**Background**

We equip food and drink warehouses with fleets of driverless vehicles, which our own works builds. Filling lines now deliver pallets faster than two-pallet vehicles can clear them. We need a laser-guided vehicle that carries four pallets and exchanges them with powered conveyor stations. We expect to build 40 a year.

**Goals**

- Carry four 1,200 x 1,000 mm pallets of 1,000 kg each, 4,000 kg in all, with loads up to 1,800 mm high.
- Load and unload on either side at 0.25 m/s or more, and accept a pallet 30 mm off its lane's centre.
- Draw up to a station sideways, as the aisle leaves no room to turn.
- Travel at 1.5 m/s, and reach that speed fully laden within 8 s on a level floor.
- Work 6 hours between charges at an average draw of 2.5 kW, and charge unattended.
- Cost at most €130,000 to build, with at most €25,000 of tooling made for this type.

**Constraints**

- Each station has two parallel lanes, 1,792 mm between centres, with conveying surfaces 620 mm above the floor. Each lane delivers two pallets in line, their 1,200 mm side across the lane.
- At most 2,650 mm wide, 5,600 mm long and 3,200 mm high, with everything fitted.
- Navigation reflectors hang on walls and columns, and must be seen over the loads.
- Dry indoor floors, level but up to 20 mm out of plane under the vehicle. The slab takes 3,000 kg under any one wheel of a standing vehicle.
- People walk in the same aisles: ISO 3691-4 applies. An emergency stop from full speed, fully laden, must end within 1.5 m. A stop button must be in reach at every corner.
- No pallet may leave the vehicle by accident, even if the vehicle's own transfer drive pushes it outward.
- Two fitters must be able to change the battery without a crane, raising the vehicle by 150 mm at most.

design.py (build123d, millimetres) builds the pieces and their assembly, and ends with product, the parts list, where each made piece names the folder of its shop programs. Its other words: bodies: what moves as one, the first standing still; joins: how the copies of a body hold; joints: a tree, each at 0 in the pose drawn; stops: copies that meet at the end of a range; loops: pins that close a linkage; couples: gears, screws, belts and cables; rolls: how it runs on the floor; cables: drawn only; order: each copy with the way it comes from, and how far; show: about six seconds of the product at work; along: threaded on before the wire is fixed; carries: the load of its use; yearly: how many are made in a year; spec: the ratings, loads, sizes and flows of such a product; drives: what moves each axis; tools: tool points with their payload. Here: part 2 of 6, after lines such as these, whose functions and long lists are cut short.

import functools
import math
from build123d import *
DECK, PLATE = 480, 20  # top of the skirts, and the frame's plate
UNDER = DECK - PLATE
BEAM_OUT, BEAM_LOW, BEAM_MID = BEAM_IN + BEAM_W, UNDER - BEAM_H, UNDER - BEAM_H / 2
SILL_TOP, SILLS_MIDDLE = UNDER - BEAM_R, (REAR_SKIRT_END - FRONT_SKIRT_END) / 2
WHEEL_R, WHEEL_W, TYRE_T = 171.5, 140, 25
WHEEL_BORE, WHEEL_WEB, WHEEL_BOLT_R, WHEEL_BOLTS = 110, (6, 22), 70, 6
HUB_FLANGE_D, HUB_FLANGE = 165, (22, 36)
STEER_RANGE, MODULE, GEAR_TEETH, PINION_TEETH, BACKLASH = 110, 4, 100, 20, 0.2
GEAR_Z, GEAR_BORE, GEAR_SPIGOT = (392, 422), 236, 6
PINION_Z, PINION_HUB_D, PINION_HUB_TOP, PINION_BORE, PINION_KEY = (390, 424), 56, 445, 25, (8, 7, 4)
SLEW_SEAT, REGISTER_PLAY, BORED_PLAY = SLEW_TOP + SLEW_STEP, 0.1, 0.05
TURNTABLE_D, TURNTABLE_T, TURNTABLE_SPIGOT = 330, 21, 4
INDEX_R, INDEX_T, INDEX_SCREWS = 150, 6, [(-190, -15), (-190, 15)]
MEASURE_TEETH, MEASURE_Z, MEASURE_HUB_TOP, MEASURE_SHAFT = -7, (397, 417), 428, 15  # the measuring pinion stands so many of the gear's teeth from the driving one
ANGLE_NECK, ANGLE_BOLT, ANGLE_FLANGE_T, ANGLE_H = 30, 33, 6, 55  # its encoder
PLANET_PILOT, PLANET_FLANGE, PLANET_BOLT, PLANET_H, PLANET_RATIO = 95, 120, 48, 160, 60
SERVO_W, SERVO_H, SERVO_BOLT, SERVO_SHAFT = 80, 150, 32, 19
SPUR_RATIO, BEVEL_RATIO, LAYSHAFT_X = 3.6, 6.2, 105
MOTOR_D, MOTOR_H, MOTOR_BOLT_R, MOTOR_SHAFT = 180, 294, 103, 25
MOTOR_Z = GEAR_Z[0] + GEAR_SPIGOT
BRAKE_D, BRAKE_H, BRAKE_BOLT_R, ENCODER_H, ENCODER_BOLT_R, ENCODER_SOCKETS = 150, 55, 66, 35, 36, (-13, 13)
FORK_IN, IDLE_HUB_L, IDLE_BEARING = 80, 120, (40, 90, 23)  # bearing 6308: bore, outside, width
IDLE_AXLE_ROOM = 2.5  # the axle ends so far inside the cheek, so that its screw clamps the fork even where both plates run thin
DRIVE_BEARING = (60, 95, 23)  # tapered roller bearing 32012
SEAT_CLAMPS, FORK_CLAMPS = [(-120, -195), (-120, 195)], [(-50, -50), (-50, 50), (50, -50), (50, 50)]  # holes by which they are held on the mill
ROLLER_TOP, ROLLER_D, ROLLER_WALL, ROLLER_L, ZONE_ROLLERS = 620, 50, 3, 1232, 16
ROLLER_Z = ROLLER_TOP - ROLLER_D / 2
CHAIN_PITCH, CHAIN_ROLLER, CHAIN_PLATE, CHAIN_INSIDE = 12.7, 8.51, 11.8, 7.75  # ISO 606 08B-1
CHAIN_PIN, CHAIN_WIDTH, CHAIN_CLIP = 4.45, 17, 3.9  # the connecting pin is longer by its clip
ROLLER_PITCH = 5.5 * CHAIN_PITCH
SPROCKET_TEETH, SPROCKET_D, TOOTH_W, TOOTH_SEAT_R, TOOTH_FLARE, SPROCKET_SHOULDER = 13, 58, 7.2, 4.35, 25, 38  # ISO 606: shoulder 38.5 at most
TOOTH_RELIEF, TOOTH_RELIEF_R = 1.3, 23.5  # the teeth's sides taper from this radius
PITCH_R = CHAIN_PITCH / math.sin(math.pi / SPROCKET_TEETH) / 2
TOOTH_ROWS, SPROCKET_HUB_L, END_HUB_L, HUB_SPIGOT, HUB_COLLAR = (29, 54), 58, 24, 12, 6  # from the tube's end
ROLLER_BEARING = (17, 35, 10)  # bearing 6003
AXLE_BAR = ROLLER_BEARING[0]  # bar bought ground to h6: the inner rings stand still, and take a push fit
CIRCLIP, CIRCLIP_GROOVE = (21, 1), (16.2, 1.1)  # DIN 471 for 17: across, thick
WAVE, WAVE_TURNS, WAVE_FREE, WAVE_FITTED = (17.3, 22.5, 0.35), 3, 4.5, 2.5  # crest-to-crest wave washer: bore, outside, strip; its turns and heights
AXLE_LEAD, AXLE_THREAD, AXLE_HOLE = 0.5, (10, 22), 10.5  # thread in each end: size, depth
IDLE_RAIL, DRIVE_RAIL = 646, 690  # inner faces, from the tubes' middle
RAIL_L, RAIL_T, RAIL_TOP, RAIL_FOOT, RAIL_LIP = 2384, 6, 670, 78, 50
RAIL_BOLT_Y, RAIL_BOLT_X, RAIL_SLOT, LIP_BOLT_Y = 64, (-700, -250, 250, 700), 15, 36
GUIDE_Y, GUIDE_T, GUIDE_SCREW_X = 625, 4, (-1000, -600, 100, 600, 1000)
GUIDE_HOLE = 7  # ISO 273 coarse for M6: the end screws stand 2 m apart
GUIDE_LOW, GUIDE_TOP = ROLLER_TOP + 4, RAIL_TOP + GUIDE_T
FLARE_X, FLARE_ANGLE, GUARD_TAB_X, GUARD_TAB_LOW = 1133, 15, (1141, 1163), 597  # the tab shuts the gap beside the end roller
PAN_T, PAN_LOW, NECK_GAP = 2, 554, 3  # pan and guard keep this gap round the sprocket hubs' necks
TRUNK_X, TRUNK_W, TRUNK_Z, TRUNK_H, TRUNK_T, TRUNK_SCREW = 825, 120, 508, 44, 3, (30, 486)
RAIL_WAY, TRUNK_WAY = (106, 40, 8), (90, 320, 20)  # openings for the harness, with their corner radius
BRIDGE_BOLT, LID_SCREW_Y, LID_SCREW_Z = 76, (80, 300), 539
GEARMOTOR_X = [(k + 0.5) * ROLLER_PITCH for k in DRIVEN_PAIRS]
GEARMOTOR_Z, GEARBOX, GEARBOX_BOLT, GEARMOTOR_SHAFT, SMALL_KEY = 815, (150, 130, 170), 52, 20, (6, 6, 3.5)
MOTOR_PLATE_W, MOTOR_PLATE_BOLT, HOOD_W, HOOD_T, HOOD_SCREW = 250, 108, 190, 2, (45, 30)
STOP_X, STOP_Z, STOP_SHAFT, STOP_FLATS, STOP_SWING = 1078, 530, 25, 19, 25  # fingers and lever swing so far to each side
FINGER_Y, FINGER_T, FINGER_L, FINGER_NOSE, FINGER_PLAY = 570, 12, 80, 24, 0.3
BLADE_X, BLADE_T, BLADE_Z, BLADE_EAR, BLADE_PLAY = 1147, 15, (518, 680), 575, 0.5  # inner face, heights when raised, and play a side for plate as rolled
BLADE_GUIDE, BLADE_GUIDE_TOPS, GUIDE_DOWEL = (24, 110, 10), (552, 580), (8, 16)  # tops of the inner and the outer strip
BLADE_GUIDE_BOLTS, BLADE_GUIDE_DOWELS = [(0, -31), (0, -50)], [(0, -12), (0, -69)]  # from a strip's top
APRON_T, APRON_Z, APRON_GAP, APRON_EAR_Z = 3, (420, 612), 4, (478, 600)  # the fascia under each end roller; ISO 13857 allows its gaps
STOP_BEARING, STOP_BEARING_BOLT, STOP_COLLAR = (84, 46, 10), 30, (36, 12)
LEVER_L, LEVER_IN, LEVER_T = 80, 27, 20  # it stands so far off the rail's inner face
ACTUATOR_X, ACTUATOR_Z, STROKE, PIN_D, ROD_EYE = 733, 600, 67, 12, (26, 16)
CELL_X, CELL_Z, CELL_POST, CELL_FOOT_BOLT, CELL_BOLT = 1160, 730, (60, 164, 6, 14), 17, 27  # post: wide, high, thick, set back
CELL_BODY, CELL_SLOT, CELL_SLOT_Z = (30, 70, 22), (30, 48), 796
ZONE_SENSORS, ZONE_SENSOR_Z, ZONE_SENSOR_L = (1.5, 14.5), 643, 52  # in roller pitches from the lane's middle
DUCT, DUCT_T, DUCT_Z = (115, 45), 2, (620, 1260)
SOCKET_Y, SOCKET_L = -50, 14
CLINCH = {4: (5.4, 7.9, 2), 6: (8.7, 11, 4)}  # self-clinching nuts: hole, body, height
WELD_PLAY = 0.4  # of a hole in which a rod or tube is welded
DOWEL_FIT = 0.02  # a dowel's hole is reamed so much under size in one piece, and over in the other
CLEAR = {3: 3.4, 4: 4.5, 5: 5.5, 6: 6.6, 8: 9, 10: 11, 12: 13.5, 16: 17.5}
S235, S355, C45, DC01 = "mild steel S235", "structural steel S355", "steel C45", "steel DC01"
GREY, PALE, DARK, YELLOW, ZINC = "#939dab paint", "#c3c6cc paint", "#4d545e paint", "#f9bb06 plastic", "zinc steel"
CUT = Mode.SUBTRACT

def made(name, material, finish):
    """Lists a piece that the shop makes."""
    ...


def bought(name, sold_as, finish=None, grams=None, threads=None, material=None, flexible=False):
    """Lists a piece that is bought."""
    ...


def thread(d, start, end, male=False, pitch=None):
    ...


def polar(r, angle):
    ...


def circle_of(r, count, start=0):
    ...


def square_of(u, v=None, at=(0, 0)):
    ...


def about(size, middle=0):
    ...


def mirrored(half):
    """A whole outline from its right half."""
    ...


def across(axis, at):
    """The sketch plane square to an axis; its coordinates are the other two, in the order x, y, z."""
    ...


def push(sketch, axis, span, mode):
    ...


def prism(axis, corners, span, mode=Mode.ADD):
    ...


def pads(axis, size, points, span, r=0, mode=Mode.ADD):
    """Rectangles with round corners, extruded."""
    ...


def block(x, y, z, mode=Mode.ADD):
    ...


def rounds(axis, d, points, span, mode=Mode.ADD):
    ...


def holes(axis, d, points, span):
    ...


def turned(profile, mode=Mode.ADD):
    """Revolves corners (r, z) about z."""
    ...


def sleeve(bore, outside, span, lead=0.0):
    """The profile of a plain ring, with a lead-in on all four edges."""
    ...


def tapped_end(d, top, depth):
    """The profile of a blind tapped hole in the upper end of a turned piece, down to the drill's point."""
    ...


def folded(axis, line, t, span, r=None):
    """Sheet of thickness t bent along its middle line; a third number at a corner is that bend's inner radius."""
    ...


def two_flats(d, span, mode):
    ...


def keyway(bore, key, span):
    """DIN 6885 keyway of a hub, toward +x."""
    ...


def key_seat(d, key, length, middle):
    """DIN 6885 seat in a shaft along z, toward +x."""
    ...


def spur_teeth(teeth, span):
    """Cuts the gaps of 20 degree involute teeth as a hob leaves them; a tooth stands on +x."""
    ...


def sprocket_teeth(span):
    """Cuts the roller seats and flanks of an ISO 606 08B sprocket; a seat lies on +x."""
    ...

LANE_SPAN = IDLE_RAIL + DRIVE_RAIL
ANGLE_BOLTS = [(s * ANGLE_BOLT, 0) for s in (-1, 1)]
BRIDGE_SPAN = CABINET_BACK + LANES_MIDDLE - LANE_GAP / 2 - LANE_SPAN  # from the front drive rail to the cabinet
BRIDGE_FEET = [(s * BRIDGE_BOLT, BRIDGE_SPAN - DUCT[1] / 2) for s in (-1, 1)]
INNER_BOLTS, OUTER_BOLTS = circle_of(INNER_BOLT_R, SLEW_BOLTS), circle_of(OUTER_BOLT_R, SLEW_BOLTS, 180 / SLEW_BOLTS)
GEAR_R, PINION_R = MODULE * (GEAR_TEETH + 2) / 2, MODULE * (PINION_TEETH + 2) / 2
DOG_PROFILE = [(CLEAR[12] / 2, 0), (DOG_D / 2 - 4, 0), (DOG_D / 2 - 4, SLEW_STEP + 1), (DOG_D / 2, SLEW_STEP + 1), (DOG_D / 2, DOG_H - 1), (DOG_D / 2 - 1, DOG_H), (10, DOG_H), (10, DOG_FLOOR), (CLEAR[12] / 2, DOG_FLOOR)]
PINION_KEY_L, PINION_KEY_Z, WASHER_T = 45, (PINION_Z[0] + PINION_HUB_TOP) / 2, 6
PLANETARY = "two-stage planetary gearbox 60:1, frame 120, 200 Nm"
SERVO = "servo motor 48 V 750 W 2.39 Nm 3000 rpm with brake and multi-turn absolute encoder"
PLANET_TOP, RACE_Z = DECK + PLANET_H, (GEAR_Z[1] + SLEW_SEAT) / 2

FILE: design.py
@made("Steering dog", C45, ZINC)
def make_steering_dog():
    with BuildPart() as dog:
        turned(DOG_PROFILE)
    return dog.part


@made("Index plate", S235, ZINC)
def make_index_plate():
    with BuildPart() as plate:
        pads("z", (68, 52), [(-INDEX_R - 17, 0)], (0, INDEX_T), 6)
        holes("z", CLEAR[5], INDEX_SCREWS, (0, INDEX_T))
        holes("z", 12, [(-INDEX_R, 0)], (0, INDEX_T))
    return plate.part


@bought("Index switch", "inductive proximity switch M12x1 24 V PNP", "nickel", 30, [thread(12, (0, 0, 30), (0, 0, 0), True, 1)])
def make_index_switch():
    with BuildPart() as switch:
        turned([(0, 0), (6, 0), (6, 30), (7.5, 30), (7.5, 48), (4, 52), (0, 52)])
    return switch.part


ANGLE_ENCODER = "safety absolute encoder 24 V, multi-turn, SIL 2 PL d, with long bearing neck"


@bought("Steering encoder", ANGLE_ENCODER, "#e8c412 plastic", 450)
def make_steering_encoder():
    """Reads the ring gear by a pinion of its own, apart from the steering drive."""
    with BuildPart() as encoder:
        turned([(0, MEASURE_HUB_TOP + 2), (ANGLE_NECK / 2 - 1, MEASURE_HUB_TOP + 2), (ANGLE_NECK / 2, MEASURE_HUB_TOP + 3), (ANGLE_NECK / 2, DECK), (25, DECK), (25, DECK + ANGLE_H), (0, DECK + ANGLE_H)])
        pads("z", (2 * ANGLE_BOLT + 16, 30), [(0, 0)], (DECK, DECK + ANGLE_FLANGE_T), 10)
        rounds("z", 16, [(0, 0)], (DECK + ANGLE_H, DECK + ANGLE_H + SOCKET_L))
        holes("z", 18.1, [(0, 0)], (MEASURE_HUB_TOP, DECK + 20))
        holes("z", 30.1, [(0, 0)], (DECK + 19.9, DECK + 30.1))
        holes("z", CLEAR[5], ANGLE_BOLTS, (DECK, DECK + ANGLE_FLANGE_T))
    return encoder.part


@bought("Steering encoder shaft", ANGLE_ENCODER, "steel", 220, [thread(6, (0, 0, MEASURE_Z[0] + 0.5), (0, 0, MEASURE_Z[0] + 12))])
def make_steering_encoder_shaft():
    with BuildPart() as shaft:
        two_flats(MEASURE_SHAFT, (MEASURE_Z[0] + 0.5, MEASURE_HUB_TOP), Mode.ADD)
        rounds("z", 18, [(0, 0)], (MEASURE_HUB_TOP, DECK + 20))
        rounds("z", 30, [(0, 0)], (DECK + 20, DECK + 30))
        holes("z", 6, [(0, 0)], (MEASURE_Z[0], MEASURE_Z[0] + 14))
    return shaft.part


@bought("Measuring pinion", f"measuring pinion for slewing ring encoders, module {MODULE}, {PINION_TEETH} teeth, polyamide", "black plastic", 130, material="PA6")
def make_measuring_pinion():
    """It turns only the encoder's shaft, and carries none of the steering torque."""
    with BuildPart() as pinion:
        rounds("z", 2 * PINION_R, [(0, 0)], MEASURE_Z)
        rounds("z", ANGLE_NECK, [(0, 0)], (MEASURE_Z[1], MEASURE_HUB_TOP))
        two_flats(MEASURE_SHAFT, (MEASURE_Z[0], MEASURE_HUB_TOP), CUT)
        spur_teeth(PINION_TEETH, MEASURE_Z)
    return pinion.part


def parallel_key(key, length):
    with BuildSketch(Plane.YZ) as face:
        SlotOverall(length, key[0], rotation=90)
    extrude(face.sketch, amount=key[1])


@bought("Pinion key", "parallel key DIN 6885 A 8x7x45", "steel")
def make_pinion_key():
    with BuildPart() as key:
        parallel_key(PINION_KEY, PINION_KEY_L)
    return key.part


@bought("Steering gearbox", PLANETARY, "#2b2e33 paint", 6500, [thread(6, (*p, PLANET_TOP), (*p, PLANET_TOP - 14)) for p in square_of(SERVO_BOLT)])
def make_steering_gearbox():
    with BuildPart() as case:
        rounds("z", PLANET_PILOT, [(0, 0)], (UNDER + 8, DECK))
        pads("z", (PLANET_FLANGE, PLANET_FLANGE), [(0, 0)], (DECK, DECK + 15), 8)
        rounds("z", 114, [(0, 0)], (DECK + 15, PLANET_TOP - 30))
        pads("z", (SERVO_W, SERVO_W), [(0, 0)], (PLANET_TOP - 30, PLANET_TOP), 6)
        holes("z", 35.1, [(0, 0)], (UNDER, PLANET_TOP))
        holes("z", 90, [(0, 0)], (DECK + 39.9, DECK + 100))
        holes("z", CLEAR[8], square_of(PLANET_BOLT), (DECK, DECK + 15))
        holes("z", 6, square_of(SERVO_BOLT), (PLANET_TOP - 16, PLANET_TOP))
    return case.part


@bought("Steering output shaft", PLANETARY, "steel", 3200, [thread(8, (0, 0, PINION_Z[0] + 0.5), (0, 0, PINION_Z[0] + 22))])
def make_steering_output_shaft():
    low, r = PINION_Z[0] + 0.5, PINION_BORE / 2 - 0.01
    with BuildPart() as shaft:
        turned([(0, low + 24), (4, low + 24), (4, low), (r - 1, low), (r, low + 1), (r, PINION_HUB_TOP), (17.5, PINION_HUB_TOP), (17.5, DECK + 40), (44, DECK + 40), (44, DECK + 90), (0, DECK + 90)])
        key_seat(PINION_BORE, PINION_KEY, PINION_KEY_L, PINION_KEY_Z)
    return shaft.part


@bought("Steering input shaft", PLANETARY, "steel", 450)
def make_steering_input_shaft():
    with BuildPart() as shaft:
        turned([(0, DECK + 90.2), (25, DECK + 90.2), (25, DECK + 99.8), (17.5, DECK + 99.8), (17.5, PLANET_TOP - 4), (0, PLANET_TOP - 4)])
        two_flats(SERVO_SHAFT, (PLANET_TOP - 36, PLANET_TOP), CUT)
    return shaft.part


@bought("Servo stator", SERVO, "#1d1f22 paint", 2500)
def make_servo_stator():
    with BuildPart() as stator:
        pads("z", (SERVO_W, SERVO_W), [(0, 0)], (0, SERVO_H - 30), 6)
        pads("z", (18, 18), square_of(SERVO_BOLT + 2), (10, SERVO_H), 3, CUT)
        rounds("z", 66, [(0, 0)], (SERVO_H - 30, SERVO_H))  # brake and encoder
        rounds("z", 20, [(0, 0)], (SERVO_H, SERVO_H + SOCKET_L))
        holes("z", CLEAR[6], square_of(SERVO_BOLT), (0, 10))
        holes("z", SERVO_SHAFT + 0.1, [(0, 0)], (0, SERVO_H - 12))
        holes("z", 43, [(0, 0)], (19.8, 100.2))
    return stator.part


@bought("Servo rotor", SERVO, "steel", 1000)
def make_servo_rotor():
    with BuildPart() as rotor:
        two_flats(SERVO_SHAFT, (-35, 0), Mode.ADD)
        rounds("z", SERVO_SHAFT, [(0, 0)], (0, SERVO_H - 14))
        rounds("z", 42, [(0, 0)], (20, 100))
    return rotor.part


# ================================================================ wheels; those that turn with a wheel have z along its axle
WHEEL = "drive wheel 343 x 140, antistatic polyurethane on steel, 3000 kg"
DRIVE_GEARBOX = "upright spur and bevel wheel gearbox 22.32:1, 3000 kg, oil filled"
TRACTION = "induction motor 48 V 4.5 kW 107 A 14.8 Nm 2890 rpm"
BRAKE = "spring-applied brake 24 V 40 Nm with lockable hand release"
WHEEL_BOLT_HOLES, MOTOR_BOLTS = circle_of(WHEEL_BOLT_R, WHEEL_BOLTS), circle_of(MOTOR_BOLT_R, 4, 45)
BRAKE_BOLTS, ENCODER_BOLTS = circle_of(BRAKE_BOLT_R, 3), circle_of(ENCODER_BOLT_R, 2, 90)
SPUR_Z, SEAL_X, DRIVE_BEARING_X, BEVEL_X = (355, 370), (41, 51), (52, 145), (120, 138)
SPUR_PINION_R = LAYSHAFT_X / (1 + SPUR_RATIO)
HUB_END, HUB_SEAT, HUB_SEAT_R = IDLE_HUB_L / 2, IDLE_HUB_L / 2 - IDLE_BEARING[2], IDLE_BEARING[1] / 2 - 0.008  # N7
IDLE_HUB_PROFILE = [(HUB_SEAT_R + 1, -HUB_END), (WHEEL_BORE / 2 - 1.05, -HUB_END), (WHEEL_BORE / 2 - 0.05, 1 - HUB_END), (WHEEL_BORE / 2 - 0.05, HUB_FLANGE[0]), (HUB_FLANGE_D / 2, HUB_FLANGE[0]),
                    (HUB_FLANGE_D / 2, HUB_FLANGE[1]), (WHEEL_BORE / 2, HUB_FLANGE[1]), (WHEEL_BORE / 2, HUB_END), (HUB_SEAT_R + 1, HUB_END), (HUB_SEAT_R, HUB_END - 1), (HUB_SEAT_R, HUB_SEAT),
                    (40, HUB_SEAT), (40, -HUB_SEAT), (HUB_SEAT_R, -HUB_SEAT), (HUB_SEAT_R, 1 - HUB_END)]
FORK_OUT, AXLE_R = FORK_IN + PLATE, IDLE_BEARING[0] / 2 - 0.01
IDLE_AXLE_END = FORK_OUT - IDLE_AXLE_ROOM
IDLE_AXLE_PROFILE = [(0, -FORK_OUT - 10), (29, -FORK_OUT - 10), (30, -FORK_OUT - 9), (30, -FORK_OUT), (AXLE_R, -FORK_OUT), (AXLE_R, IDLE_AXLE_END - 2), (AXLE_R - 1, IDLE_AXLE_END), *tapped_end(12, IDLE_AXLE_END, 28)]
INNER_SPACER_PROFILE = sleeve(IDLE_BEARING[0] + 0.4, 52, (-HUB_SEAT, HUB_SEAT), 0.5)
OUTER_SPACER_PROFILE = sleeve(IDLE_BEARING[0] + 0.4, 52, (0, FORK_IN - HUB_END), 0.5)


@bought("Wheel centre", WHEEL, "#2b2e33 paint", 16800)
def make_wheel_centre():
    rim = WHEEL_R - TYRE_T
    with BuildPart() as centre:
        turned(sleeve(2 * rim - 23, 2 * rim, about(WHEEL_W)))
        turned(sleeve(WHEEL_BORE, 2 * rim - 20, WHEEL_WEB))
        holes("z", CLEAR[12], WHEEL_BOLT_HOLES, WHEEL_WEB)
    return centre.part


@bought("Tyre", WHEEL, "#5b3a22 plastic", 4100, material="TPU")
def make_tyre():
    edge = WHEEL_W / 2
    with BuildPart() as tyre:
        turned([(WHEEL_R - TYRE_T, -edge), (WHEEL_R, 3 - edge, 8), (WHEEL_R, edge - 3, 8), (WHEEL_R - TYRE_T, edge)])
    return tyre.part


@bought("Gear case", DRIVE_GEARBOX, "#2b2e33 paint", 52000, [thread(12, (*p, GEAR_Z[0]), (*p, GEAR_Z[0] - 17)) for p in INNER_BOLTS] + [thread(8, (*p, MOTOR_Z), (*p, MOTOR_Z - 18)) for p in MOTOR_BOLTS])
def make_gear_case():
    low, leg, axle = SPUR_Z[0] - 7, (78, 180), [(0, WHEEL_R)]
    with BuildPart() as case:
        rounds("z", TURNTABLE_D, [(0, 0)], (low, GEAR_Z[0]))
        rounds("z", 182, [(LAYSHAFT_X, 0)], (low, GEAR_Z[0] - 4))
        rounds("z", GEAR_BORE - REGISTER_PLAY, [(0, 0)], (GEAR_Z[0], MOTOR_Z))
        prism("x", mirrored([(96, WHEEL_R), (65, low)]), leg)
        rounds("x", 196, axle, leg)
        rounds("x", 124, axle, (SEAL_X[0] - 1, leg[0]))
        holes("x", DRIVE_BEARING[1], axle, (SEAL_X[0] - 1, DRIVE_BEARING_X[1] + DRIVE_BEARING[2]))
        holes("x", 180, axle, (88, BEVEL_X[1] + 4))
        holes("z", 30.1, [(LAYSHAFT_X, 0)], (WHEEL_R + 50, SPUR_Z[0]))
        holes("z", 2 * (LAYSHAFT_X - SPUR_PINION_R) + 3, [(LAYSHAFT_X, 0)], (SPUR_Z[0] - 0.2, SPUR_Z[1] + 0.2))
        holes("z", 2 * SPUR_PINION_R + 3, [(0, 0)], (SPUR_Z[0] - 0.2, SPUR_Z[1] + 0.2))
        holes("z", 40.1, [(0, 0)], (SPUR_Z[1], MOTOR_Z))
        holes("z", 12, INNER_BOLTS, (GEAR_Z[0] - 18, GEAR_Z[0]))
        holes("z", 8, MOTOR_BOLTS, (MOTOR_Z - 20, MOTOR_Z))
    return case.part


@bought("Drive input pinion", DRIVE_GEARBOX, "steel", 280)
def make_drive_input_pinion():
    with BuildPart() as pinion:
        rounds("z", 2 * SPUR_PINION_R - 0.4, [(0, 0)], SPUR_Z)
        rounds("z", 40, [(0, 0)], (SPUR_Z[1], MOTOR_Z - 2))
        two_flats(MOTOR_SHAFT, (SPUR_Z[0] + 4, MOTOR_Z), CUT)
    return pinion.part


@bought("Drive layshaft", DRIVE_GEARBOX, "steel", 3100)
def make_drive_layshaft():
    with BuildPart() as shaft:
        rounds("z", 2 * (LAYSHAFT_X - SPUR_PINION_R) - 0.4, [(0, 0)], SPUR_Z)
        turned([(0, WHEEL_R + 60), (11, WHEEL_R + 60), (14.6, WHEEL_R + 88), (15, WHEEL_R + 90), (15, SPUR_Z[0]), (0, SPUR_Z[0])])
    return shaft.part


@bought("Drive output shaft", DRIVE_GEARBOX, "steel", 8800, [thread(12, (*p, HUB_FLANGE[0]), (*p, HUB_FLANGE[1])) for p in WHEEL_BOLT_HOLES])
def make_drive_output_shaft():
    with BuildPart() as shaft:
        rounds("z", WHEEL_BORE - 0.1, [(0, 0)], WHEEL_WEB)
        rounds("z", HUB_FLANGE_D, [(0, 0)], HUB_FLANGE)
        rounds("z", DRIVE_BEARING[0], [(0, 0)], (HUB_FLANGE[1], DRIVE_BEARING_X[1] + DRIVE_BEARING[2] - 1))
        turned([(0, BEVEL_X[0] + 6), (60, BEVEL_X[0] + 6), (60, BEVEL_X[0] - 3), (87, BEVEL_X[0]), (87, BEVEL_X[1]), (0, BEVEL_X[1])])  # bevel wheel
        holes("z", 12, WHEEL_BOLT_HOLES, HUB_FLANGE)
    return shaft.part


@bought("Tapered bearing cone", DRIVE_GEARBOX, "steel", 350)
def make_tapered_bearing_cone():
    with BuildPart() as cone:
        turned([(DRIVE_BEARING[0] / 2, 0), (42, 0), (37, DRIVE_BEARING[2] - 1), (DRIVE_BEARING[0] / 2, DRIVE_BEARING[2] - 1)])
    return cone.part


@bought("Tapered bearing cup", DRIVE_GEARBOX, "steel", 300)
def make_tapered_bearing_cup():
    with BuildPart() as cup:
        turned([(42.05, 0), (DRIVE_BEARING[1] / 2, 0), (DRIVE_BEARING[1] / 2, DRIVE_BEARING[2] - 1), (37.05, DRIVE_BEARING[2] - 1)])
    return cup.part


@bought("Shaft seal", DRIVE_GEARBOX, "black rubber", 45, material="rubber NBR")
def make_shaft_seal():
    bore, outside = DRIVE_BEARING[0] / 2, DRIVE_BEARING[1] / 2
    with BuildPart() as seal:
        turned([(bore + 1, 0), (outside, 0), (outside, 10), (outside - 3, 10), (outside - 3, 3), (bore + 4, 3), (bore + 3, 8), (bore, 7)])
    return seal.part


@bought("Traction stator", TRACTION, "#7d848c paint", 25000, [thread(6, (*p, MOTOR_H), (*p, MOTOR_H - 16)) for p in BRAKE_BOLTS])
def make_traction_stator():
    with BuildPart() as stator:
        rounds("z", GEAR_BORE - 6, [(0, 0)], (0, 15))
        rounds("z", MOTOR_D, [(0, 0)], (15, MOTOR_H))
        for z in range(110, 200, 18):
            turned(sleeve(MOTOR_D - 12, MOTOR_D + 2, (z, z + 8)), CUT)  # cooling grooves
        pads("z", (50, 64), [(-MOTOR_D / 2 - 8, 0)], (MOTOR_H - 80, MOTOR_H - 6), 6)  # terminal box
        rounds("z", 28, [(-MOTOR_D / 2 - 16, 0)], (MOTOR_H - 6, MOTOR_H + 8))
        holes("z", 111, [(0, 0)], (39.8, MOTOR_H - 39.8))
        holes("z", MOTOR_SHAFT + 0.1, [(0, 0)], (0, MOTOR_H))
        holes("z", CLEAR[8], MOTOR_BOLTS, (0, 15))
        holes("z", 6, BRAKE_BOLTS, (MOTOR_H - 18, MOTOR_H))
    return stator.part


@bought("Traction rotor", TRACTION, "steel", 14000)
def make_traction_rotor():
    with BuildPart() as rotor:
        two_flats(MOTOR_SHAFT, (SPUR_Z[0] + 5 - MOTOR_Z, MOTOR_H + BRAKE_H + 15), Mode.ADD)
        rounds("z", MOTOR_SHAFT, [(0, 0)], (0, MOTOR_H))
        rounds("z", 110, [(0, 0)], (40, MOTOR_H - 40))
    return rotor.part


@bought("Brake body", BRAKE, "#2b2e33 paint", 4800, [thread(4, (*p, BRAKE_H), (*p, BRAKE_H - 10)) for p in ENCODER_BOLTS])
def make_brake_body():
    with BuildPart() as brake:
        turned([(57, 0), (BRAKE_D / 2, 0), (BRAKE_D / 2, BRAKE_H), (15, BRAKE_H), (15, 12.6), (57, 12.6)])
        pads("z", (10, 16), [(-BRAKE_D / 2 - 3, 0)], (15, BRAKE_H + 50), 3)  # release lever, for towing
        holes("z", CLEAR[6], BRAKE_BOLTS, (0, BRAKE_H))
        holes("z", 4, ENCODER_BOLTS, (BRAKE_H - 12, BRAKE_H))
    return brake.part


@bought("Brake disc", BRAKE, "steel", 450)
def make_brake_disc():
    with BuildPart() as disc:
        rounds("z", 112, [(0, 0)], (0.3, 12.3))
        two_flats(MOTOR_SHAFT, (0, BRAKE_H), CUT)
    return disc.part


SPEED_ENCODER = "safety sin/cos encoder 24 V 1024 periods, SIL 2 PL d, keyed hollow shaft, with a second, incremental output"


@bought("Motor encoder", SPEED_ENCODER, "aluminium", 300)
def make_motor_encoder():
    with BuildPart() as encoder:
        rounds("z", 84, [(0, 0)], (0, 4))
        rounds("z", 58, [(0, 0)], (4, ENCODER_H))
        rounds("z", 16, [(x, 0) for x in ENCODER_SOCKETS], (ENCODER_H, ENCODER_H + SOCKET_L))
        holes("z", 34.1, [(0, 0)], (0, 18))
        holes("z", CLEAR[4], ENCODER_BOLTS, (0, 4))
    return encoder.part


@bought("Motor encoder hub", SPEED_ENCODER, "steel", 60)
def make_motor_encoder_hub():
    """It sits on the flats of the motor's shaft, and can't slip."""
    with BuildPart() as hub:
        rounds("z", 34, [(0, 0)], (0.5, 17.8))
        two_flats(MOTOR_SHAFT, (0, ENCODER_H), CUT)
    return hub.part


@made("Fork plate", S355, DARK)
def make_fork_plate():
    """Its face and the spigot for the ring gear are milled after welding."""
    span = (GEAR_Z[0] - TURNTABLE_T, GEAR_Z[0])
    with BuildPart() as plate:
        rounds("z", TURNTABLE_D, [(0, 0)], span)
        rounds("z", GEAR_BORE - REGISTER_PLAY, [(0, 0)], (GEAR_Z[0], GEAR_Z[0] + TURNTABLE_SPIGOT))
        holes("z", 12, INNER_BOLTS, span)
        holes("z", CLEAR[6], FORK_CLAMPS, (span[0], GEAR_Z[0] + TURNTABLE_SPIGOT))
    return plate.part


@made("Fork cheek", S355, DARK)
def make_fork_cheek():
    top = GEAR_Z[0] - TURNTABLE_T
    with BuildPart() as cheek:
        prism("x", mirrored([(50, WHEEL_R - 55, 40), (75, top)]), about(PLATE))
        holes("x", IDLE_BEARING[0] + 0.3, [(0, WHEEL_R)], about(PLATE))
    return cheek.part


@made("Idle hub", C45, "blackened steel")
def make_idle_hub():
    with BuildPart() as hub:
        turned(IDLE_HUB_PROFILE)
        holes("z", 12, WHEEL_BOLT_HOLES, HUB_FLANGE)
    return hub.part


@made("Idle axle", C45, "blackened steel")
def make_idle_axle():
    with BuildPart() as axle:
        turned(IDLE_AXLE_PROFILE)
    return axle.part


@made("Axle washer", S235, ZINC)
def make_axle_washer():
    with BuildPart() as washer:
        turned(sleeve(CLEAR[12], 60, (0, WASHER_T)))
    return washer.part


@made("Inner spacer", S235, "blackened steel")
def make_inner_spacer():
    with BuildPart() as spacer:
        turned(INNER_SPACER_PROFILE)
    return spacer.part


@made("Outer spacer", S235, "blackened steel")
def make_outer_spacer():
    """Faced to suit the welded fork when it is fitted."""
    with BuildPart() as spacer:
        turned(OUTER_SPACER_PROFILE)
    return spacer.part


@bought("Wheel bearing inner ring", "ball bearing 6308-2RS 40 x 90 x 23", "steel", 200)
def make_wheel_bearing_inner_ring():
    with BuildPart() as ring:
        turned(sleeve(IDLE_BEARING[0], 57, (0, IDLE_BEARING[2])))
    return ring.part


@bought("Wheel bearing outer ring", "ball bearing 6308-2RS 40 x 90 x 23", "steel", 440)
def make_wheel_bearing_outer_ring():
    with BuildPart() as ring:
        turned(sleeve(57.1, IDLE_BEARING[1], (0, IDLE_BEARING[2])))
    return ring.part


# ================================================================ rollers; z is the roller's axis, toward its drive side
ROLLERS = range(-ZONE_ROLLERS, ZONE_ROLLERS + 1)
SEAT_R, SPIGOT_R, SHOULDER_R, HUB_BORE_R = ROLLER_BEARING[1] / 2 - 0.006, ROLLER_D / 2 - ROLLER_WALL - 0.15, SPROCKET_SHOULDER / 2, 15


def hub_profile(outside, length):
    """A hub whose spigot enters the tube at z = 0, with a seat for bearing 6003 in its end."""
    floor = length - ROLLER_BEARING[2]
    return [(HUB_BORE_R, -HUB_SPIGOT), (SPIGOT_R - 1, -HUB_SPIGOT), (SPIGOT_R, 1 - HUB_SPIGOT), (SPIGOT_R, 0), (ROLLER_D / 2, 0), *outside,
            (SEAT_R + 0.5, length), (SEAT_R, length - 0.5), (SEAT_R, floor), (HUB_BORE_R, floor)]


def tooth_row(middle):
    low, high = about(TOOTH_W, middle)
    return [(SHOULDER_R, low), (TOOTH_RELIEF_R, low), (SPROCKET_D / 2, low + TOOTH_RELIEF), (SPROCKET_D / 2, high - TOOTH_RELIEF), (TOOTH_RELIEF_R, high), (SHOULDER_R, high)]


SPROCKET_HUB_PROFILE = hub_profile([(ROLLER_D / 2, HUB_COLLAR), (SHOULDER_R, HUB_COLLAR), *tooth_row(TOOTH_ROWS[0]), *tooth_row(TOOTH_ROWS[1]), (SHOULDER_R, SPROCKET_HUB_L)], SPROCKET_HUB_L)
END_HUB_PROFILE = hub_profile([(ROLLER_D / 2, END_HUB_L - 1), (ROLLER_D / 2 - 1, END_HUB_L)], END_HUB_L)
AXLE_ENDS = (-IDLE_RAIL, DRIVE_RAIL)
BEARING_FACES = (-ROLLER_L / 2 - END_HUB_L, ROLLER_L / 2 + SPROCKET_HUB_L)
CIRCLIP_FACES = (BEARING_FACES[0] - WAVE_FITTED, BEARING_FACES[1])  # the wave washer at the idle end pushes the roller against the drive end's circlip
CIRCLIP_GROOVES = ((CIRCLIP_FACES[0] - CIRCLIP_GROOVE[1], CIRCLIP_FACES[0]), (CIRCLIP_FACES[1], CIRCLIP_FACES[1] + CIRCLIP_GROOVE[1]))
DRIVE_ROW = ROLLER_L / 2 + TOOTH_ROWS[1]
DRIVE_SPROCKET_Z, SET_SCREW_Z, SMALL_KEY_L = (-24, 8), -14, 25
DRIVE_SPROCKET_PROFILE = [(GEARMOTOR_SHAFT / 2, DRIVE_SPROCKET_Z[0]), (SHOULDER_R - 1, DRIVE_SPROCKET_Z[0]), (SHOULDER_R, DRIVE_SPROCKET_Z[0] + 1), *tooth_row(0), (SHOULDER_R, DRIVE_SPROCKET_Z[1]),
                          (GEARMOTOR_SHAFT / 2 + 0.5, DRIVE_SPROCKET_Z[1]), (GEARMOTOR_SHAFT / 2, DRIVE_SPROCKET_Z[1] - 0.5)]


@made("Roller tube", S235, "#c4c9d0 zinc steel")
def make_roller_tube():
    with BuildPart() as tube:
        turned(sleeve(ROLLER_D - 2 * ROLLER_WALL, ROLLER_D, about(ROLLER_L)))
    return tube.part


@made("Sprocket hub", S355, ZINC)
def make_sprocket_hub():
    with BuildPart() as hub:
        turned(SPROCKET_HUB_PROFILE)
        sprocket_teeth((TOOTH_ROWS[0] - TOOTH_W / 2, SPROCKET_HUB_L))
    return hub.part


@made("End hub", S355, ZINC)
def make_end_hub():
    with BuildPart() as hub:
        turned(END_HUB_PROFILE)
    return hub.part


@made("Roller axle", C45, "steel")
def make_roller_axle():
    """Faced to length, and screwed between the two rails, which so share a braked pallet's push."""
    r, (low, high), (d, depth) = AXLE_BAR / 2, AXLE_ENDS, AXLE_THREAD
    lower_thread = [(u, -z) for u, z in reversed(tapped_end(d, -low, depth))]
    with BuildPart() as axle:
        turned([*lower_thread, (r - AXLE_LEAD, low), (r, low + AXLE_LEAD), (r, high - AXLE_LEAD), (r - AXLE_LEAD, high), *tapped_end(d, high, depth)])
        for span in CIRCLIP_GROOVES:
            turned(sleeve(CIRCLIP_GROOVE[0], AXLE_BAR + 2, span), CUT)
    return axle.part


@bought("Wave washer", "crest-to-crest wave spring washer {} x {} x {}, {} turns of 2.5 waves, free height {}".format(*WAVE, WAVE_TURNS, WAVE_FREE), "blackened steel", material="spring steel", flexible=True)
def make_wave_washer():
    """Takes up a sawn and welded roller that comes out 1 too long or too short, and springs back when a braked pallet has pressed it flat. Its crests are drawn 0.2 into the bearing's inner ring."""
    bore, outside, t = WAVE
    rise = (WAVE_FITTED + 0.2 - t) / WAVE_TURNS
    with BuildPart() as washer:
        for k in range(WAVE_TURNS):
            level = t / 2 - 0.2 + k * rise
            trough, crest = (level + rise, level) if k % 2 else (level, level + rise)
            folded("y", [(-outside, crest), (-0.42 * outside, crest), (-0.22 * outside, trough), (0.22 * outside, crest), (0.42 * outside, trough), (outside, trough)], t, about(2 * outside), 1)
        turned(sleeve(bore, outside, about(2 * WAVE_FREE)), Mode.INTERSECT)
    return washer.part


@bought("Circlip", "circlip DIN 471 17 x 1", "blackened steel", material="spring steel", flexible=True)
def make_circlip():
    with BuildPart() as clip:
        turned(sleeve(CIRCLIP_GROOVE[0], CIRCLIP[0], (0, CIRCLIP[1])))
        block(about(3), (0, CIRCLIP[0]), (0, CIRCLIP[1]), CUT)
    return clip.part


@bought("Roller bearing inner ring", "BEARING 6003")
def make_roller_bearing_inner_ring():
    with BuildPart() as ring:
        turned(sleeve(ROLLER_BEARING[0], 22.8, (0, ROLLER_BEARING[2])))
    return ring.part


@bought("Roller bearing outer ring", "BEARING 6003")
def make_roller_bearing_outer_ring():
    with BuildPart() as ring:
        turned(sleeve(22.9, ROLLER_BEARING[1], (0, ROLLER_BEARING[2])))
    return ring.part

# Every connecting link is pushed in from the lane, the outer row's first, so all clips face the rail: they pass the next row by 4.1 and the rail by 7.6, at any phase.
def chain(centres, pins, link):
    """The two rows of link plates round sprockets at these centres, joined by the rollers and pins of the free runs; the two pins of link take the clip, toward +z.
    The links are drawn as one band"""
    with BuildSketch() as band:
        for r, mode in ((PITCH_R + CHAIN_PLATE / 2, Mode.ADD), (PITCH_R - CHAIN_PLATE / 2, CUT)):
            with BuildSketch(mode=mode):
                if len(centres) == 2:
                    SlotCenterToCenter(math.dist(*centres), 2 * r)
                else:
                    Polygon(*centres, align=None)
                    offset(amount=r)
    for z in (-CHAIN_INSIDE / 2 - 1.5, CHAIN_INSIDE / 2):
        extrude(Pos(0, 0, z) * band.sketch, amount=1.5, dir=(0, 0, 1))
    rounds("z", CHAIN_ROLLER, pins, about(CHAIN_INSIDE))
    rounds("z", CHAIN_PIN, pins, about(CHAIN_WIDTH))
    rounds("z", CHAIN_PIN, link, (0, CHAIN_WIDTH / 2 + CHAIN_CLIP))


@bought("Roller chain", "roller chain 08B-1, 24 links with connecting link", "blackened steel", material="steel")
def make_roller_chain():
    pins = square_of(CHAIN_PITCH / 2, PITCH_R)
    with BuildPart() as loop:
        chain([(-ROLLER_PITCH / 2, 0), (ROLLER_PITCH / 2, 0)], pins, pins[::2])
    return loop.part


@bought("Drive chain", "roller chain 08B-1, 54 links with connecting link", "blackened steel", material="steel")
def make_drive_chain():
    rise = GEARMOTOR_Z - ROLLER_Z
    run = Vector(-ROLLER_PITCH / 2, rise).normalized()
    start = Vector(ROLLER_PITCH / 2, 0) + Vector(run.Y, -run.X) * PITCH_R
    pins = [(s * (p := start + run * CHAIN_PITCH * k).X, p.Y) for s in (-1, 1) for k in range(3, 16)]
    with BuildPart() as loop:
        chain([(-ROLLER_PITCH / 2, 0), (ROLLER_PITCH / 2, 0), (0, rise)], pins, pins[6:8])
    return loop.part


@made("Drive sprocket", C45, "blackened steel")
def make_drive_sprocket():
    with BuildPart() as sprocket:
        turned(DRIVE_SPROCKET_PROFILE)
        sprocket_teeth(about(TOOTH_W))
        keyway(GEARMOTOR_SHAFT, SMALL_KEY, DRIVE_SPROCKET_Z)
        holes("x", 6, [(0, SET_SCREW_Z)], (-SPROCKET_D, 0))
    return sprocket.part


@bought("Shaft key", "parallel key DIN 6885 A 6x6x25", "steel")
def make_shaft_key():
    with BuildPart() as key:
        parallel_key(SMALL_KEY, SMALL_KEY_L)
    return key.part


# ================================================================ lane; rails and what stands on them have y = 0 on the rail's inner face, +y outward
GEARMOTOR = "servo motor 48 V 550 W with bevel gear 20:1, 42 Nm 115 rpm, brake and encoder"
ACTUATOR = f"ball-screw linear actuator with motor 24 V 5 A, stroke {STROKE}, 1.7 kN at 45 mm/s, holding brake 18 kN, end switches"
CELL_FEET = [(s * CELL_X + t * CELL_FOOT_BOLT, LIP_BOLT_Y) for s in (-1, 1) for t in (-1, 1)]
GUIDE_SCREWS = [(x, LIP_BOLT_Y) for x in GUIDE_SCREW_X]
MOTOR_FEET = [(x + s * MOTOR_PLATE_BOLT, LIP_BOLT_Y) for x in GEARMOTOR_X for s in (-1, 1)]
TRUNK_SCREWS = [(s * TRUNK_X + t * TRUNK_SCREW[0], TRUNK_SCREW[1]) for s in (-1, 1) for t in (-1, 1)]
GEARBOX_BOLTS = square_of(GEARBOX_BOLT)
GEARMOTOR_GLAND = (-GEARBOX[0] / 2 - 275 - SOCKET_L, RAIL_T + GEARBOX[1] / 2, 92)
HOOD_TOP = GEARMOTOR_Z + GEARBOX[2] / 2
HOOD_SCREWS = [(s * HOOD_SCREW[0], RAIL_T + HOOD_SCREW[1]) for s in (-1, 1)]
AXLES = [(k * ROLLER_PITCH, ROLLER_Z) for k in ROLLERS]
RAIL_WAYS = [(s * TRUNK_X, TRUNK_Z + TRUNK_H / 2) for s in (-1, 1)]
ZONE_EYES = [(s * k * ROLLER_PITCH, ZONE_SENSOR_Z) for s in (-1, 1) for k in ZONE_SENSORS]
ZONE_SENSOR_Y, CELL_BACK = GUIDE_Y + GUIDE_T + 1 - IDLE_RAIL, CELL_POST[3] + CELL_POST[2] + CELL_BODY[2]
STOP_BOLTS = [(s * STOP_BEARING_BOLT, 0) for s in (-1, 1)]
BLADE_GUIDES = [(BLADE_X + BLADE_T / 2 + s * ((BLADE_T + BLADE_GUIDE[0]) / 2 + BLADE_PLAY), z) for s, z in zip((-1, 1), BLADE_GUIDE_TOPS)]
FINGER_TIP = Vector(STOP_X, STOP_Z) + Vector(*polar(FINGER_L, STOP_SWING))
LEVER_OUT = LEVER_IN + LEVER_T
STOP_SHAFT_Z, STOP_SHOULDER = (1 - DRIVE_RAIL, IDLE_RAIL + LEVER_OUT - 0.5), IDLE_RAIL + LEVER_IN
STOP_COLLAR_PROFILE = sleeve(STOP_SHAFT + WELD_PLAY, STOP_COLLAR[0], about(STOP_COLLAR[1]), 0.5)
PIN_L, ACTUATOR_Y, ACTUATOR_GLAND = LEVER_T + ROD_EYE[1] + 2, LEVER_OUT + 1 + ROD_EYE[1] / 2, (30 - SOCKET_L, 0, 80)
PIN_PROFILE = [(0, 4), (PIN_D / 2, 4), (PIN_D / 2, PIN_L - 0.5), (PIN_D / 2 - 0.5, PIN_L), *tapped_end(6, PIN_L, 10)]
LEVER_EYE = Vector(STOP_X, STOP_Z) + Vector(*polar(LEVER_L, 90 + STOP_SWING))
ACTUATOR_RUN = LEVER_EYE - Vector(ACTUATOR_X, ACTUATOR_Z)  # from pin to pin, with the stop raised
BARREL, PISTON_L, ROD_NECK = (40, 255), 10, 44


def rail():
    web, half = (0, RAIL_T), RAIL_T / 2
    folded("x", [(RAIL_FOOT, UNDER + half), (half, UNDER + half), (half, RAIL_TOP - half), (RAIL_LIP, RAIL_TOP - half)], RAIL_T, about(RAIL_L), 8)
    holes("y", AXLE_HOLE, AXLES, web)
    pads("y", RAIL_WAY[:2], RAIL_WAYS, web, RAIL_WAY[2], CUT)
    holes("y", CLEAR[6], TRUNK_SCREWS, web)
    holes("y", CLEAR[8], [(s * (STOP_X + u), STOP_Z) for s in (-1, 1) for u, _ in STOP_BOLTS], web)
    holes("y", CLEAR[8], [(s * x, z + v) for s in (-1, 1) for x, z in BLADE_GUIDES for _, v in BLADE_GUIDE_BOLTS], web)
    holes("y", GUIDE_DOWEL[0] + DOWEL_FIT, [(s * x, z + v) for s in (-1, 1) for x, z in BLADE_GUIDES for _, v in BLADE_GUIDE_DOWELS], web)
    with BuildSketch(across("z", UNDER)) as slots:  # they take up the scatter of the welded frame
        with Locations(*[(x, RAIL_BOLT_Y) for x in RAIL_BOLT_X]):
            SlotOverall(RAIL_SLOT, CLEAR[10], rotation=90)
    extrude(slots.sketch, amount=RAIL_T, mode=CUT)
    holes("z", 6, CELL_FEET + GUIDE_SCREWS, (RAIL_TOP - RAIL_T, RAIL_TOP))


@made("Drive rail", S235, GREY)
def make_drive_rail():
    with BuildPart() as part:
        rail()
        holes("z", CLEAR[8], MOTOR_FEET, (RAIL_TOP - RAIL_T, RAIL_TOP))
    return part.part


@made("Idle rail", S235, GREY)
def make_idle_rail():
    with BuildPart() as part:
        rail()
        holes("y", STOP_SHAFT + 3, [(s * STOP_X, STOP_Z) for s in (-1, 1)], (0, RAIL_T))
        holes("y", 12, ZONE_EYES, (0, RAIL_T))
    return part.part


@made("Chain pan", S235, GREY)
def make_chain_pan():
    """Stitch-welded to the drive rail, it shuts the chains in from below, and its teeth rise between the rollers to the chain guard"""
    wall, floor, end = GUIDE_Y + GUIDE_T / 2 - DRIVE_RAIL, PAN_LOW + PAN_T / 2, BLADE_X - NECK_GAP
    with BuildPart() as pan:
        folded("x", [(wall, ROLLER_Z + SHOULDER_R), (wall, floor), (0, floor)], PAN_T, (-end, end))
        with BuildSketch(across("y", wall - PAN_T)) as slots:
            with Locations(*[(x, z + ROLLER_D / 2) for x, z in AXLES]):
                SlotCenterToCenter(ROLLER_D, SPROCKET_SHOULDER + 2 * NECK_GAP, rotation=90)
            with Locations(*[(s * end, ROLLER_TOP) for s in (-1, 1)]):  # room for the guard's tabs
                Rectangle(20, ROLLER_D + 6)
        push(slots.sketch, "y", about(2 * PAN_T, wall), CUT)
    return pan.part


def flare(rail_face, x, behind=GUIDE_T / 2):
    """A point so far behind a guide's face, on its lead-in."""
    return x, GUIDE_Y - rail_face + behind + (x - FLARE_X) * math.tan(math.radians(FLARE_ANGLE))


def guide(rail_face, wall_end, low):
    """A strip that guides the pallet. Each end of its wall is bent back as a lead-in, which takes a pallet that comes 40 aside."""
    t, end, root, post = GUIDE_T, RAIL_L / 2, FLARE_X - 2 * GUIDE_T, CELL_X - CELL_POST[0] / 2 - 2
    wall, top, edge = flare(rail_face, FLARE_X)[1], RAIL_TOP + t / 2, flare(rail_face, FLARE_X, 2 * t)[1]
    folded("x", [(wall, low), (wall, top), (RAIL_LIP, top)], t, about(2 * root))
    folded("z", mirrored([*wall_end, (FLARE_X, wall)]), t, (low, RAIL_TOP - t))
    prism("z", mirrored([(FLARE_X + 15, edge), flare(rail_face, end, t), (end, CELL_POST[3] - 2), (post, CELL_POST[3] - 2), (post, RAIL_LIP)]), (RAIL_TOP, GUIDE_TOP))
    holes("z", GUIDE_HOLE, GUIDE_SCREWS, (RAIL_TOP, GUIDE_TOP))


@made("Chain guard", S235, GREY)
def make_chain_guard():
    """Its ends return to the rail and shut the chains in. It is notched round the drives, so that it lifts out with only the hoods off."""
    corner = flare(DRIVE_RAIL, (RAIL_L - GUIDE_T) / 2)
    low, span = ROLLER_Z + SHOULDER_R + NECK_GAP, (RAIL_TOP, GUIDE_TOP)
    with BuildPart() as guard:
        guide(DRIVE_RAIL, [(corner[0], -1), corner], low)
        for s in (-1, 1):
            folded("z", [(s * x, flare(DRIVE_RAIL, x)[1]) for x in GUARD_TAB_X], GUIDE_T, (GUARD_TAB_LOW, low))
        for x in GEARMOTOR_X:
            block(about(MOTOR_PLATE_W + 4, x), (-2, RAIL_LIP), span, CUT)
            block(about(GEARBOX[0] - 10, x), (DRIVE_ROW - DRIVE_RAIL - 15, 0), span, CUT)
    return guard.part


@made("Side guide", S235, GREY)
def make_side_guide():
    with BuildPart() as strip:
        guide(IDLE_RAIL, [flare(IDLE_RAIL, RAIL_L / 2 - 1)], GUIDE_LOW)
        holes("y", 11, ZONE_EYES, (GUIDE_Y - IDLE_RAIL, 0))
    return strip.part


@bought("Zone sensor", "diffuse photocell M12x1 24 V PNP with background suppression", "nickel", 30, [thread(12, (0, 0, 34), (0, 0, 0), True, 1)])
def make_zone_sensor():
    """Two to a zone look through the side guide: one slows the pallet 130 before the stop, and the other sees its tail come in"""
    with BuildPart() as sensor:
        turned([(0, 0), (6, 0), (6, 34), (7.5, 34), (7.5, ZONE_SENSOR_L - 4), (4, ZONE_SENSOR_L), (0, ZONE_SENSOR_L)])
    return sensor.part


@made("Cable trunk", S235, DARK)
def make_cable_trunk():
    """Ties a lane's two rails together, and carries the harness under the rollers"""
    floor, end, side = TRUNK_Z - TRUNK_T / 2, (LANE_SPAN - TRUNK_T) / 2, (TRUNK_W - TRUNK_T) / 2
    with BuildPart() as trunk:
        folded("y", [(-side, TRUNK_Z + TRUNK_H), (-side, floor), (side, floor), (side, TRUNK_Z + TRUNK_H)], TRUNK_T, about(LANE_SPAN - 60))
        folded("x", [(-end, TRUNK_SCREW[1] - 12), (-end, floor), (end, floor), (end, TRUNK_SCREW[1] - 12)], TRUNK_T, about(TRUNK_W - 24))
        holes("y", CLINCH[6][0], [(s * TRUNK_SCREW[0], TRUNK_SCREW[1]) for s in (-1, 1)], about(LANE_SPAN))
        pads("z", TRUNK_WAY[:2], [(0, 0)], (TRUNK_Z - TRUNK_T, TRUNK_Z), TRUNK_WAY[2], CUT)
    return trunk.part


BRIDGE_END, BRIDGE_SIDES, LID_SCREWS = BRIDGE_SPAN - DUCT[1], (RAIL_T + 30, BRIDGE_SPAN - DUCT[1] - 30), [(y, LID_SCREW_Z) for y in LID_SCREW_Y]


@made("Trunk bridge", S235, DARK)
def make_trunk_bridge():
    """Carries a trunk on from the front drive rail to the cabinet's wall duct, where its foot is screwed to the deck"""
    t, half = TRUNK_T, TRUNK_T / 2
    floor, side, leg, toe = TRUNK_Z - half, TRUNK_W / 2 - half, BRIDGE_END - half, BRIDGE_SPAN - 4
    with BuildPart() as bridge:
        folded("y", [(-side, TRUNK_Z + TRUNK_H), (-side, floor), (side, floor), (side, TRUNK_Z + TRUNK_H)], t, BRIDGE_SIDES)
        folded("x", [(RAIL_T + half, TRUNK_SCREW[1] - 11), (RAIL_T + half, floor), (leg, floor), (leg, DECK + half), (toe, DECK + half)], t, about(TRUNK_W - 24))
        block(about(2 * BRIDGE_BOLT + 28), (BRIDGE_END + 2 * t, toe), (DECK, DECK + t))
        with BuildSketch(across("z", DECK)):
            with Locations(*BRIDGE_FEET):
                SlotOverall(RAIL_SLOT, CLEAR[8], rotation=90)
        extrude(amount=t, mode=CUT)
        holes("y", CLEAR[6], [(s * TRUNK_SCREW[0], TRUNK_SCREW[1]) for s in (-1, 1)], (RAIL_T, RAIL_T + t))
        holes("x", CLINCH[6][0], LID_SCREWS, about(TRUNK_W))
    return bridge.part


@made("Bridge lid", S235, DARK)
def make_bridge_lid():
    """It bears the foot of whoever works at the hatch"""
    t = TRUNK_T
    top, side, low = TRUNK_Z + TRUNK_H + 1.5 * t, (TRUNK_W + t) / 2, LID_SCREW_Z - 11
    with BuildPart() as lid:
        folded("y", [(-side, low), (-side, top), (side, top), (side, low)], t, (RAIL_T + 4, BRIDGE_SIDES[1]))
        block(about(TRUNK_W - 4 * t), (BRIDGE_SIDES[1], BRIDGE_END - 3), about(t, top))
        holes("x", CLEAR[6], LID_SCREWS, about(TRUNK_W + 2 * t))
    return lid.part


def edge_trim(width, height, r, sheet):
    """Lines an opening; z = 0 is the sheet's face. Its lip on the far side is left off"""
    for grow, span, mode in ((3, (0, 2), Mode.ADD), (0.3, (-sheet - 1, 0), Mode.ADD), (-1.5, (-sheet - 1, 2), CUT)):
        pads("z", (width + 2 * grow, height + 2 * grow), [(0, 0)], span, r + grow, mode)


@bought("Rail edge trim", f"rubber edge trim for sheet of {RAIL_T}, cut to length", "black rubber", material="rubber EPDM")
def make_rail_edge_trim():
    with BuildPart() as trim:
        edge_trim(*RAIL_WAY, RAIL_T)
    return trim.part


@bought("Trunk edge trim", f"rubber edge trim for sheet of {TRUNK_T}, cut to length", "black rubber", material="rubber EPDM")
def make_trunk_edge_trim():
    with BuildPart() as trim:
        edge_trim(*TRUNK_WAY, TRUNK_T)
    return trim.part


@made("Motor plate", S235, GREY)
def make_motor_plate():
    """It is also the back of the chain hood."""
    half, web = RAIL_T / 2, (0, RAIL_T)
    with BuildPart() as plate:
        folded("x", [(RAIL_LIP, RAIL_TOP + half), (half, RAIL_TOP + half), (half, HOOD_TOP - 4)], RAIL_T, about(MOTOR_PLATE_W), 8)
        for s in (-1, 1):
            prism("y", [(s * HOOD_W / 2, HOOD_TOP), (s * HOOD_W / 2, GUIDE_TOP + 110), (s * MOTOR_PLATE_W / 2, GUIDE_TOP + 45), (s * MOTOR_PLATE_W / 2, HOOD_TOP)], web, CUT)
        with BuildSketch(across("y", 0)) as slots:  # the gearmotor slides up to tension its chain
            with Locations((0, GEARMOTOR_Z)):
                SlotCenterToCenter(12, 40, rotation=90)
                with Locations(*GEARBOX_BOLTS):
                    SlotCenterToCenter(12, CLEAR[8], rotation=90)
        extrude(slots.sketch, amount=RAIL_T, dir=(0, 1, 0), mode=CUT)
        holes("z", CLEAR[8], [(s * MOTOR_PLATE_BOLT, LIP_BOLT_Y) for s in (-1, 1)], (RAIL_TOP, RAIL_TOP + RAIL_T))
    return plate.part


@made("Chain hood", S235, GREY)
def make_chain_hood():
    t = HOOD_T
    face, side, low = GUIDE_Y - DRIVE_RAIL + t / 2, (HOOD_W - t) / 2, GUIDE_TOP + 2
    with BuildPart() as hood:
        folded("x", [(face, low), (face, HOOD_TOP + t / 2), (RAIL_T + 2 * HOOD_SCREW[1], HOOD_TOP + t / 2)], t, about(HOOD_W - 14))
        folded("z", [(-side, -2), (-side, face), (side, face), (side, -2)], t, (low, HOOD_TOP - 5))
        holes("z", CLEAR[6], HOOD_SCREWS, (HOOD_TOP, HOOD_TOP + t))
    return hood.part


@bought("Roller gearmotor", GEARMOTOR, "#8894a3 paint", 17000, [thread(8, (x, RAIL_T, z), (x, RAIL_T + 18, z)) for x, z in GEARBOX_BOLTS] + [thread(6, (*p, GEARBOX[2] / 2), (*p, GEARBOX[2] / 2 - 12)) for p in HOOD_SCREWS])
def make_roller_gearmotor():
    edge, axis = -GEARBOX[0] / 2, [(RAIL_T + GEARBOX[1] / 2, 12)]
    with BuildPart() as motor:
        pads("y", (GEARBOX[0], GEARBOX[2]), [(0, 0)], (RAIL_T, RAIL_T + GEARBOX[1]), 14)
        rounds("x", 100, axis, (edge - 30, edge))
        rounds("x", 122, axis, (edge - 215, edge - 30))
        rounds("x", 128, axis, (edge - 300, edge - 215))  # brake and encoder
        pads("z", (230, 84), [(edge - 160, axis[0][0])], (50, 108), 8)  # terminal box
        rounds("x", 20, [GEARMOTOR_GLAND[1:]], (GEARMOTOR_GLAND[0], GEARMOTOR_GLAND[0] + SOCKET_L))
        holes("y", 30.1, [(0, 0)], (RAIL_T, GEARBOX[1] - 10))
        holes("y", 110, [(0, 0)], (49.8, 80.2))
        holes("y", 8, GEARBOX_BOLTS, (RAIL_T, RAIL_T + 20))
        holes("z", 6, HOOD_SCREWS, (GEARBOX[2] / 2 - 14, GEARBOX[2] / 2))
    return motor.part


@bought("Gearmotor shaft", GEARMOTOR, "steel", 2600)
def make_gearmotor_shaft():
    face, r = DRIVE_RAIL - DRIVE_ROW, GEARMOTOR_SHAFT / 2 - 0.01
    with BuildPart() as shaft:
        turned([(0, DRIVE_SPROCKET_Z[0]), (r - 1, DRIVE_SPROCKET_Z[0]), (r, DRIVE_SPROCKET_Z[0] + 1), (r, DRIVE_SPROCKET_Z[1]), (15, DRIVE_SPROCKET_Z[1]), (15, face + 50), (54, face + 50), (54, face + 80),
                (15, face + 80), (15, face + GEARBOX[1] - 12), (0, face + GEARBOX[1] - 12)])
        key_seat(GEARMOTOR_SHAFT, SMALL_KEY, SMALL_KEY_L, sum(DRIVE_SPROCKET_Z) / 2)
    return shaft.part


# ---------------------------------------------------------------- load stops
# A blade across each lane end rises 60 over the rollers and sinks 7 under them, inside the vehicle's outline and 4.4 from the end roller.
# Its guide strips hold two pallets in line that are driven against it until the rollers slip, 5.9 kN; the zone sensor has them slowed to a creep before.
@made("Stop blade", S355, ZINC)
def make_stop_blade():
    (low, top), edge, ears = BLADE_Z, GUIDE_Y - 1, (1 - IDLE_RAIL, DRIVE_RAIL - 1)
    with BuildPart() as blade:
        prism("x", [(ears[0], low), (ears[1], low), (ears[1], BLADE_EAR), (edge, BLADE_EAR, 3), (edge, top, 10), (-edge, top, 10), (-edge, BLADE_EAR, 3), (ears[0], BLADE_EAR)], about(BLADE_T))
        pads("x", (FINGER_T + 6, FINGER_NOSE + FINGER_PLAY), [(s * FINGER_Y, FINGER_TIP.Y) for s in (-1, 1)], about(BLADE_T), 2, CUT)
    return blade.part


@made("Stop guide", "phosphor bronze", "bronze")
def make_stop_guide():
    """A hardened dowel and a diamond pin under it take the blade's push, 10 kN at most on the dowel; the screws only hold the strip to the rail. The origin is its top."""
    span = about(BLADE_GUIDE[2])
    with BuildPart() as strip:
        pads("z", BLADE_GUIDE[:2], [(0, -BLADE_GUIDE[1] / 2)], span, 4)
        holes("z", 8, BLADE_GUIDE_BOLTS, span)
        holes("z", GUIDE_DOWEL[0] - DOWEL_FIT, BLADE_GUIDE_DOWELS, span)
    return strip.part


@made("Stop apron", S235, DARK)
def make_stop_apron():
    """Shuts the room in which the blade sinks: its lip comes up to the blade, its foot laps the sill, and its tongues close the slots under the rails."""
    t, (low, top) = APRON_T, APRON_Z
    face, side = RAIL_L / 2 + APRON_GAP + t / 2, LANE_SPAN / 2 + RAIL_T + t / 2
    with BuildPart() as apron:
        folded("y", [(face, low), (face, top - t / 2), (BLADE_X + BLADE_T + APRON_GAP, top - t / 2)], t, about(LANE_SPAN - 2))
        for reach, span in ((BLADE_X + 10, APRON_EAR_Z), (BEAM_OUT + 2, (SILL_TOP + 3, UNDER - 2))):
            folded("z", [(reach, -side), (face, -side), (face, side), (reach, side)], t, span)
        holes("y", CLEAR[8], [(BLADE_GUIDES[1][0], BLADE_GUIDES[1][1] + v) for _, v in BLADE_GUIDE_BOLTS], about(2 * side + t))
    return apron.part


@made("Stop shaft", S355, ZINC)
def make_stop_shaft():
    low, high = STOP_SHAFT_Z
    with BuildPart() as shaft:
        turned([(0, low), (STOP_SHAFT / 2, low), (STOP_SHAFT / 2, high), *tapped_end(8, high, 16)])
        pads("z", (6, STOP_SHAFT), [(s * (STOP_FLATS / 2 + 3), 0) for s in (-1, 1)], (STOP_SHOULDER, high), mode=CUT)
    return shaft.part


@made("Stop finger", S355, ZINC)
def make_stop_finger():
    """Its round nose lies in a window of the blade, and lifts it."""
    neck = FINGER_L - FINGER_NOSE / 3
    with BuildPart() as finger:
        rounds("z", 2 * STOP_SHAFT + 2, [(0, 0)], about(FINGER_T))
        prism("z", [(0, -20), (neck, -7), (neck, 7), (0, 20)], about(FINGER_T))
        rounds("z", FINGER_NOSE, [(FINGER_L, 0)], about(FINGER_T))
        holes("z", STOP_SHAFT + WELD_PLAY, [(0, 0)], about(FINGER_T))
    return finger.part


@made("Stop collar", S355, ZINC)
def make_stop_collar():
    with BuildPart() as collar:
        turned(STOP_COLLAR_PROFILE)
    return collar.part


@made("Stop bearing", "phosphor bronze", "bronze")
def make_stop_bearing():
    span = about(STOP_BEARING[2])
    with BuildPart() as bearing:
        pads("z", STOP_BEARING[:2], [(0, 0)], span, 10)
        holes("z", STOP_SHAFT + 0.3, [(0, 0)], span)
        holes("z", 8, STOP_BOLTS, span)
    return bearing.part


@made("Stop lever", S355, ZINC)
def make_stop_lever():
    span = (0, LEVER_T)
    with BuildPart() as lever:
        prism("z", [(-34, -38, 30), (LEVER_L + 27, -26, 24), (LEVER_L + 27, 26, 24), (-34, 38, 30)], span)
        with BuildSketch() as seat:
            Circle(STOP_SHAFT / 2 + 0.15)
            Rectangle(STOP_FLATS + 0.3, 2 * STOP_SHAFT, mode=Mode.INTERSECT)
        push(seat.sketch, "z", span, CUT)
        holes("z", PIN_D + WELD_PLAY, [(LEVER_L, 0)], span)
    return lever.part


@made("Actuator post", S355, GREY)
def make_actuator_post():
    span = (LEVER_IN, LEVER_OUT)
    with BuildPart() as post:
        block(about(40), span, (UNDER + RAIL_T, RAIL_TOP - RAIL_T))
        holes("y", PIN_D + WELD_PLAY, [(0, ACTUATOR_Z)], span)
    return post.part
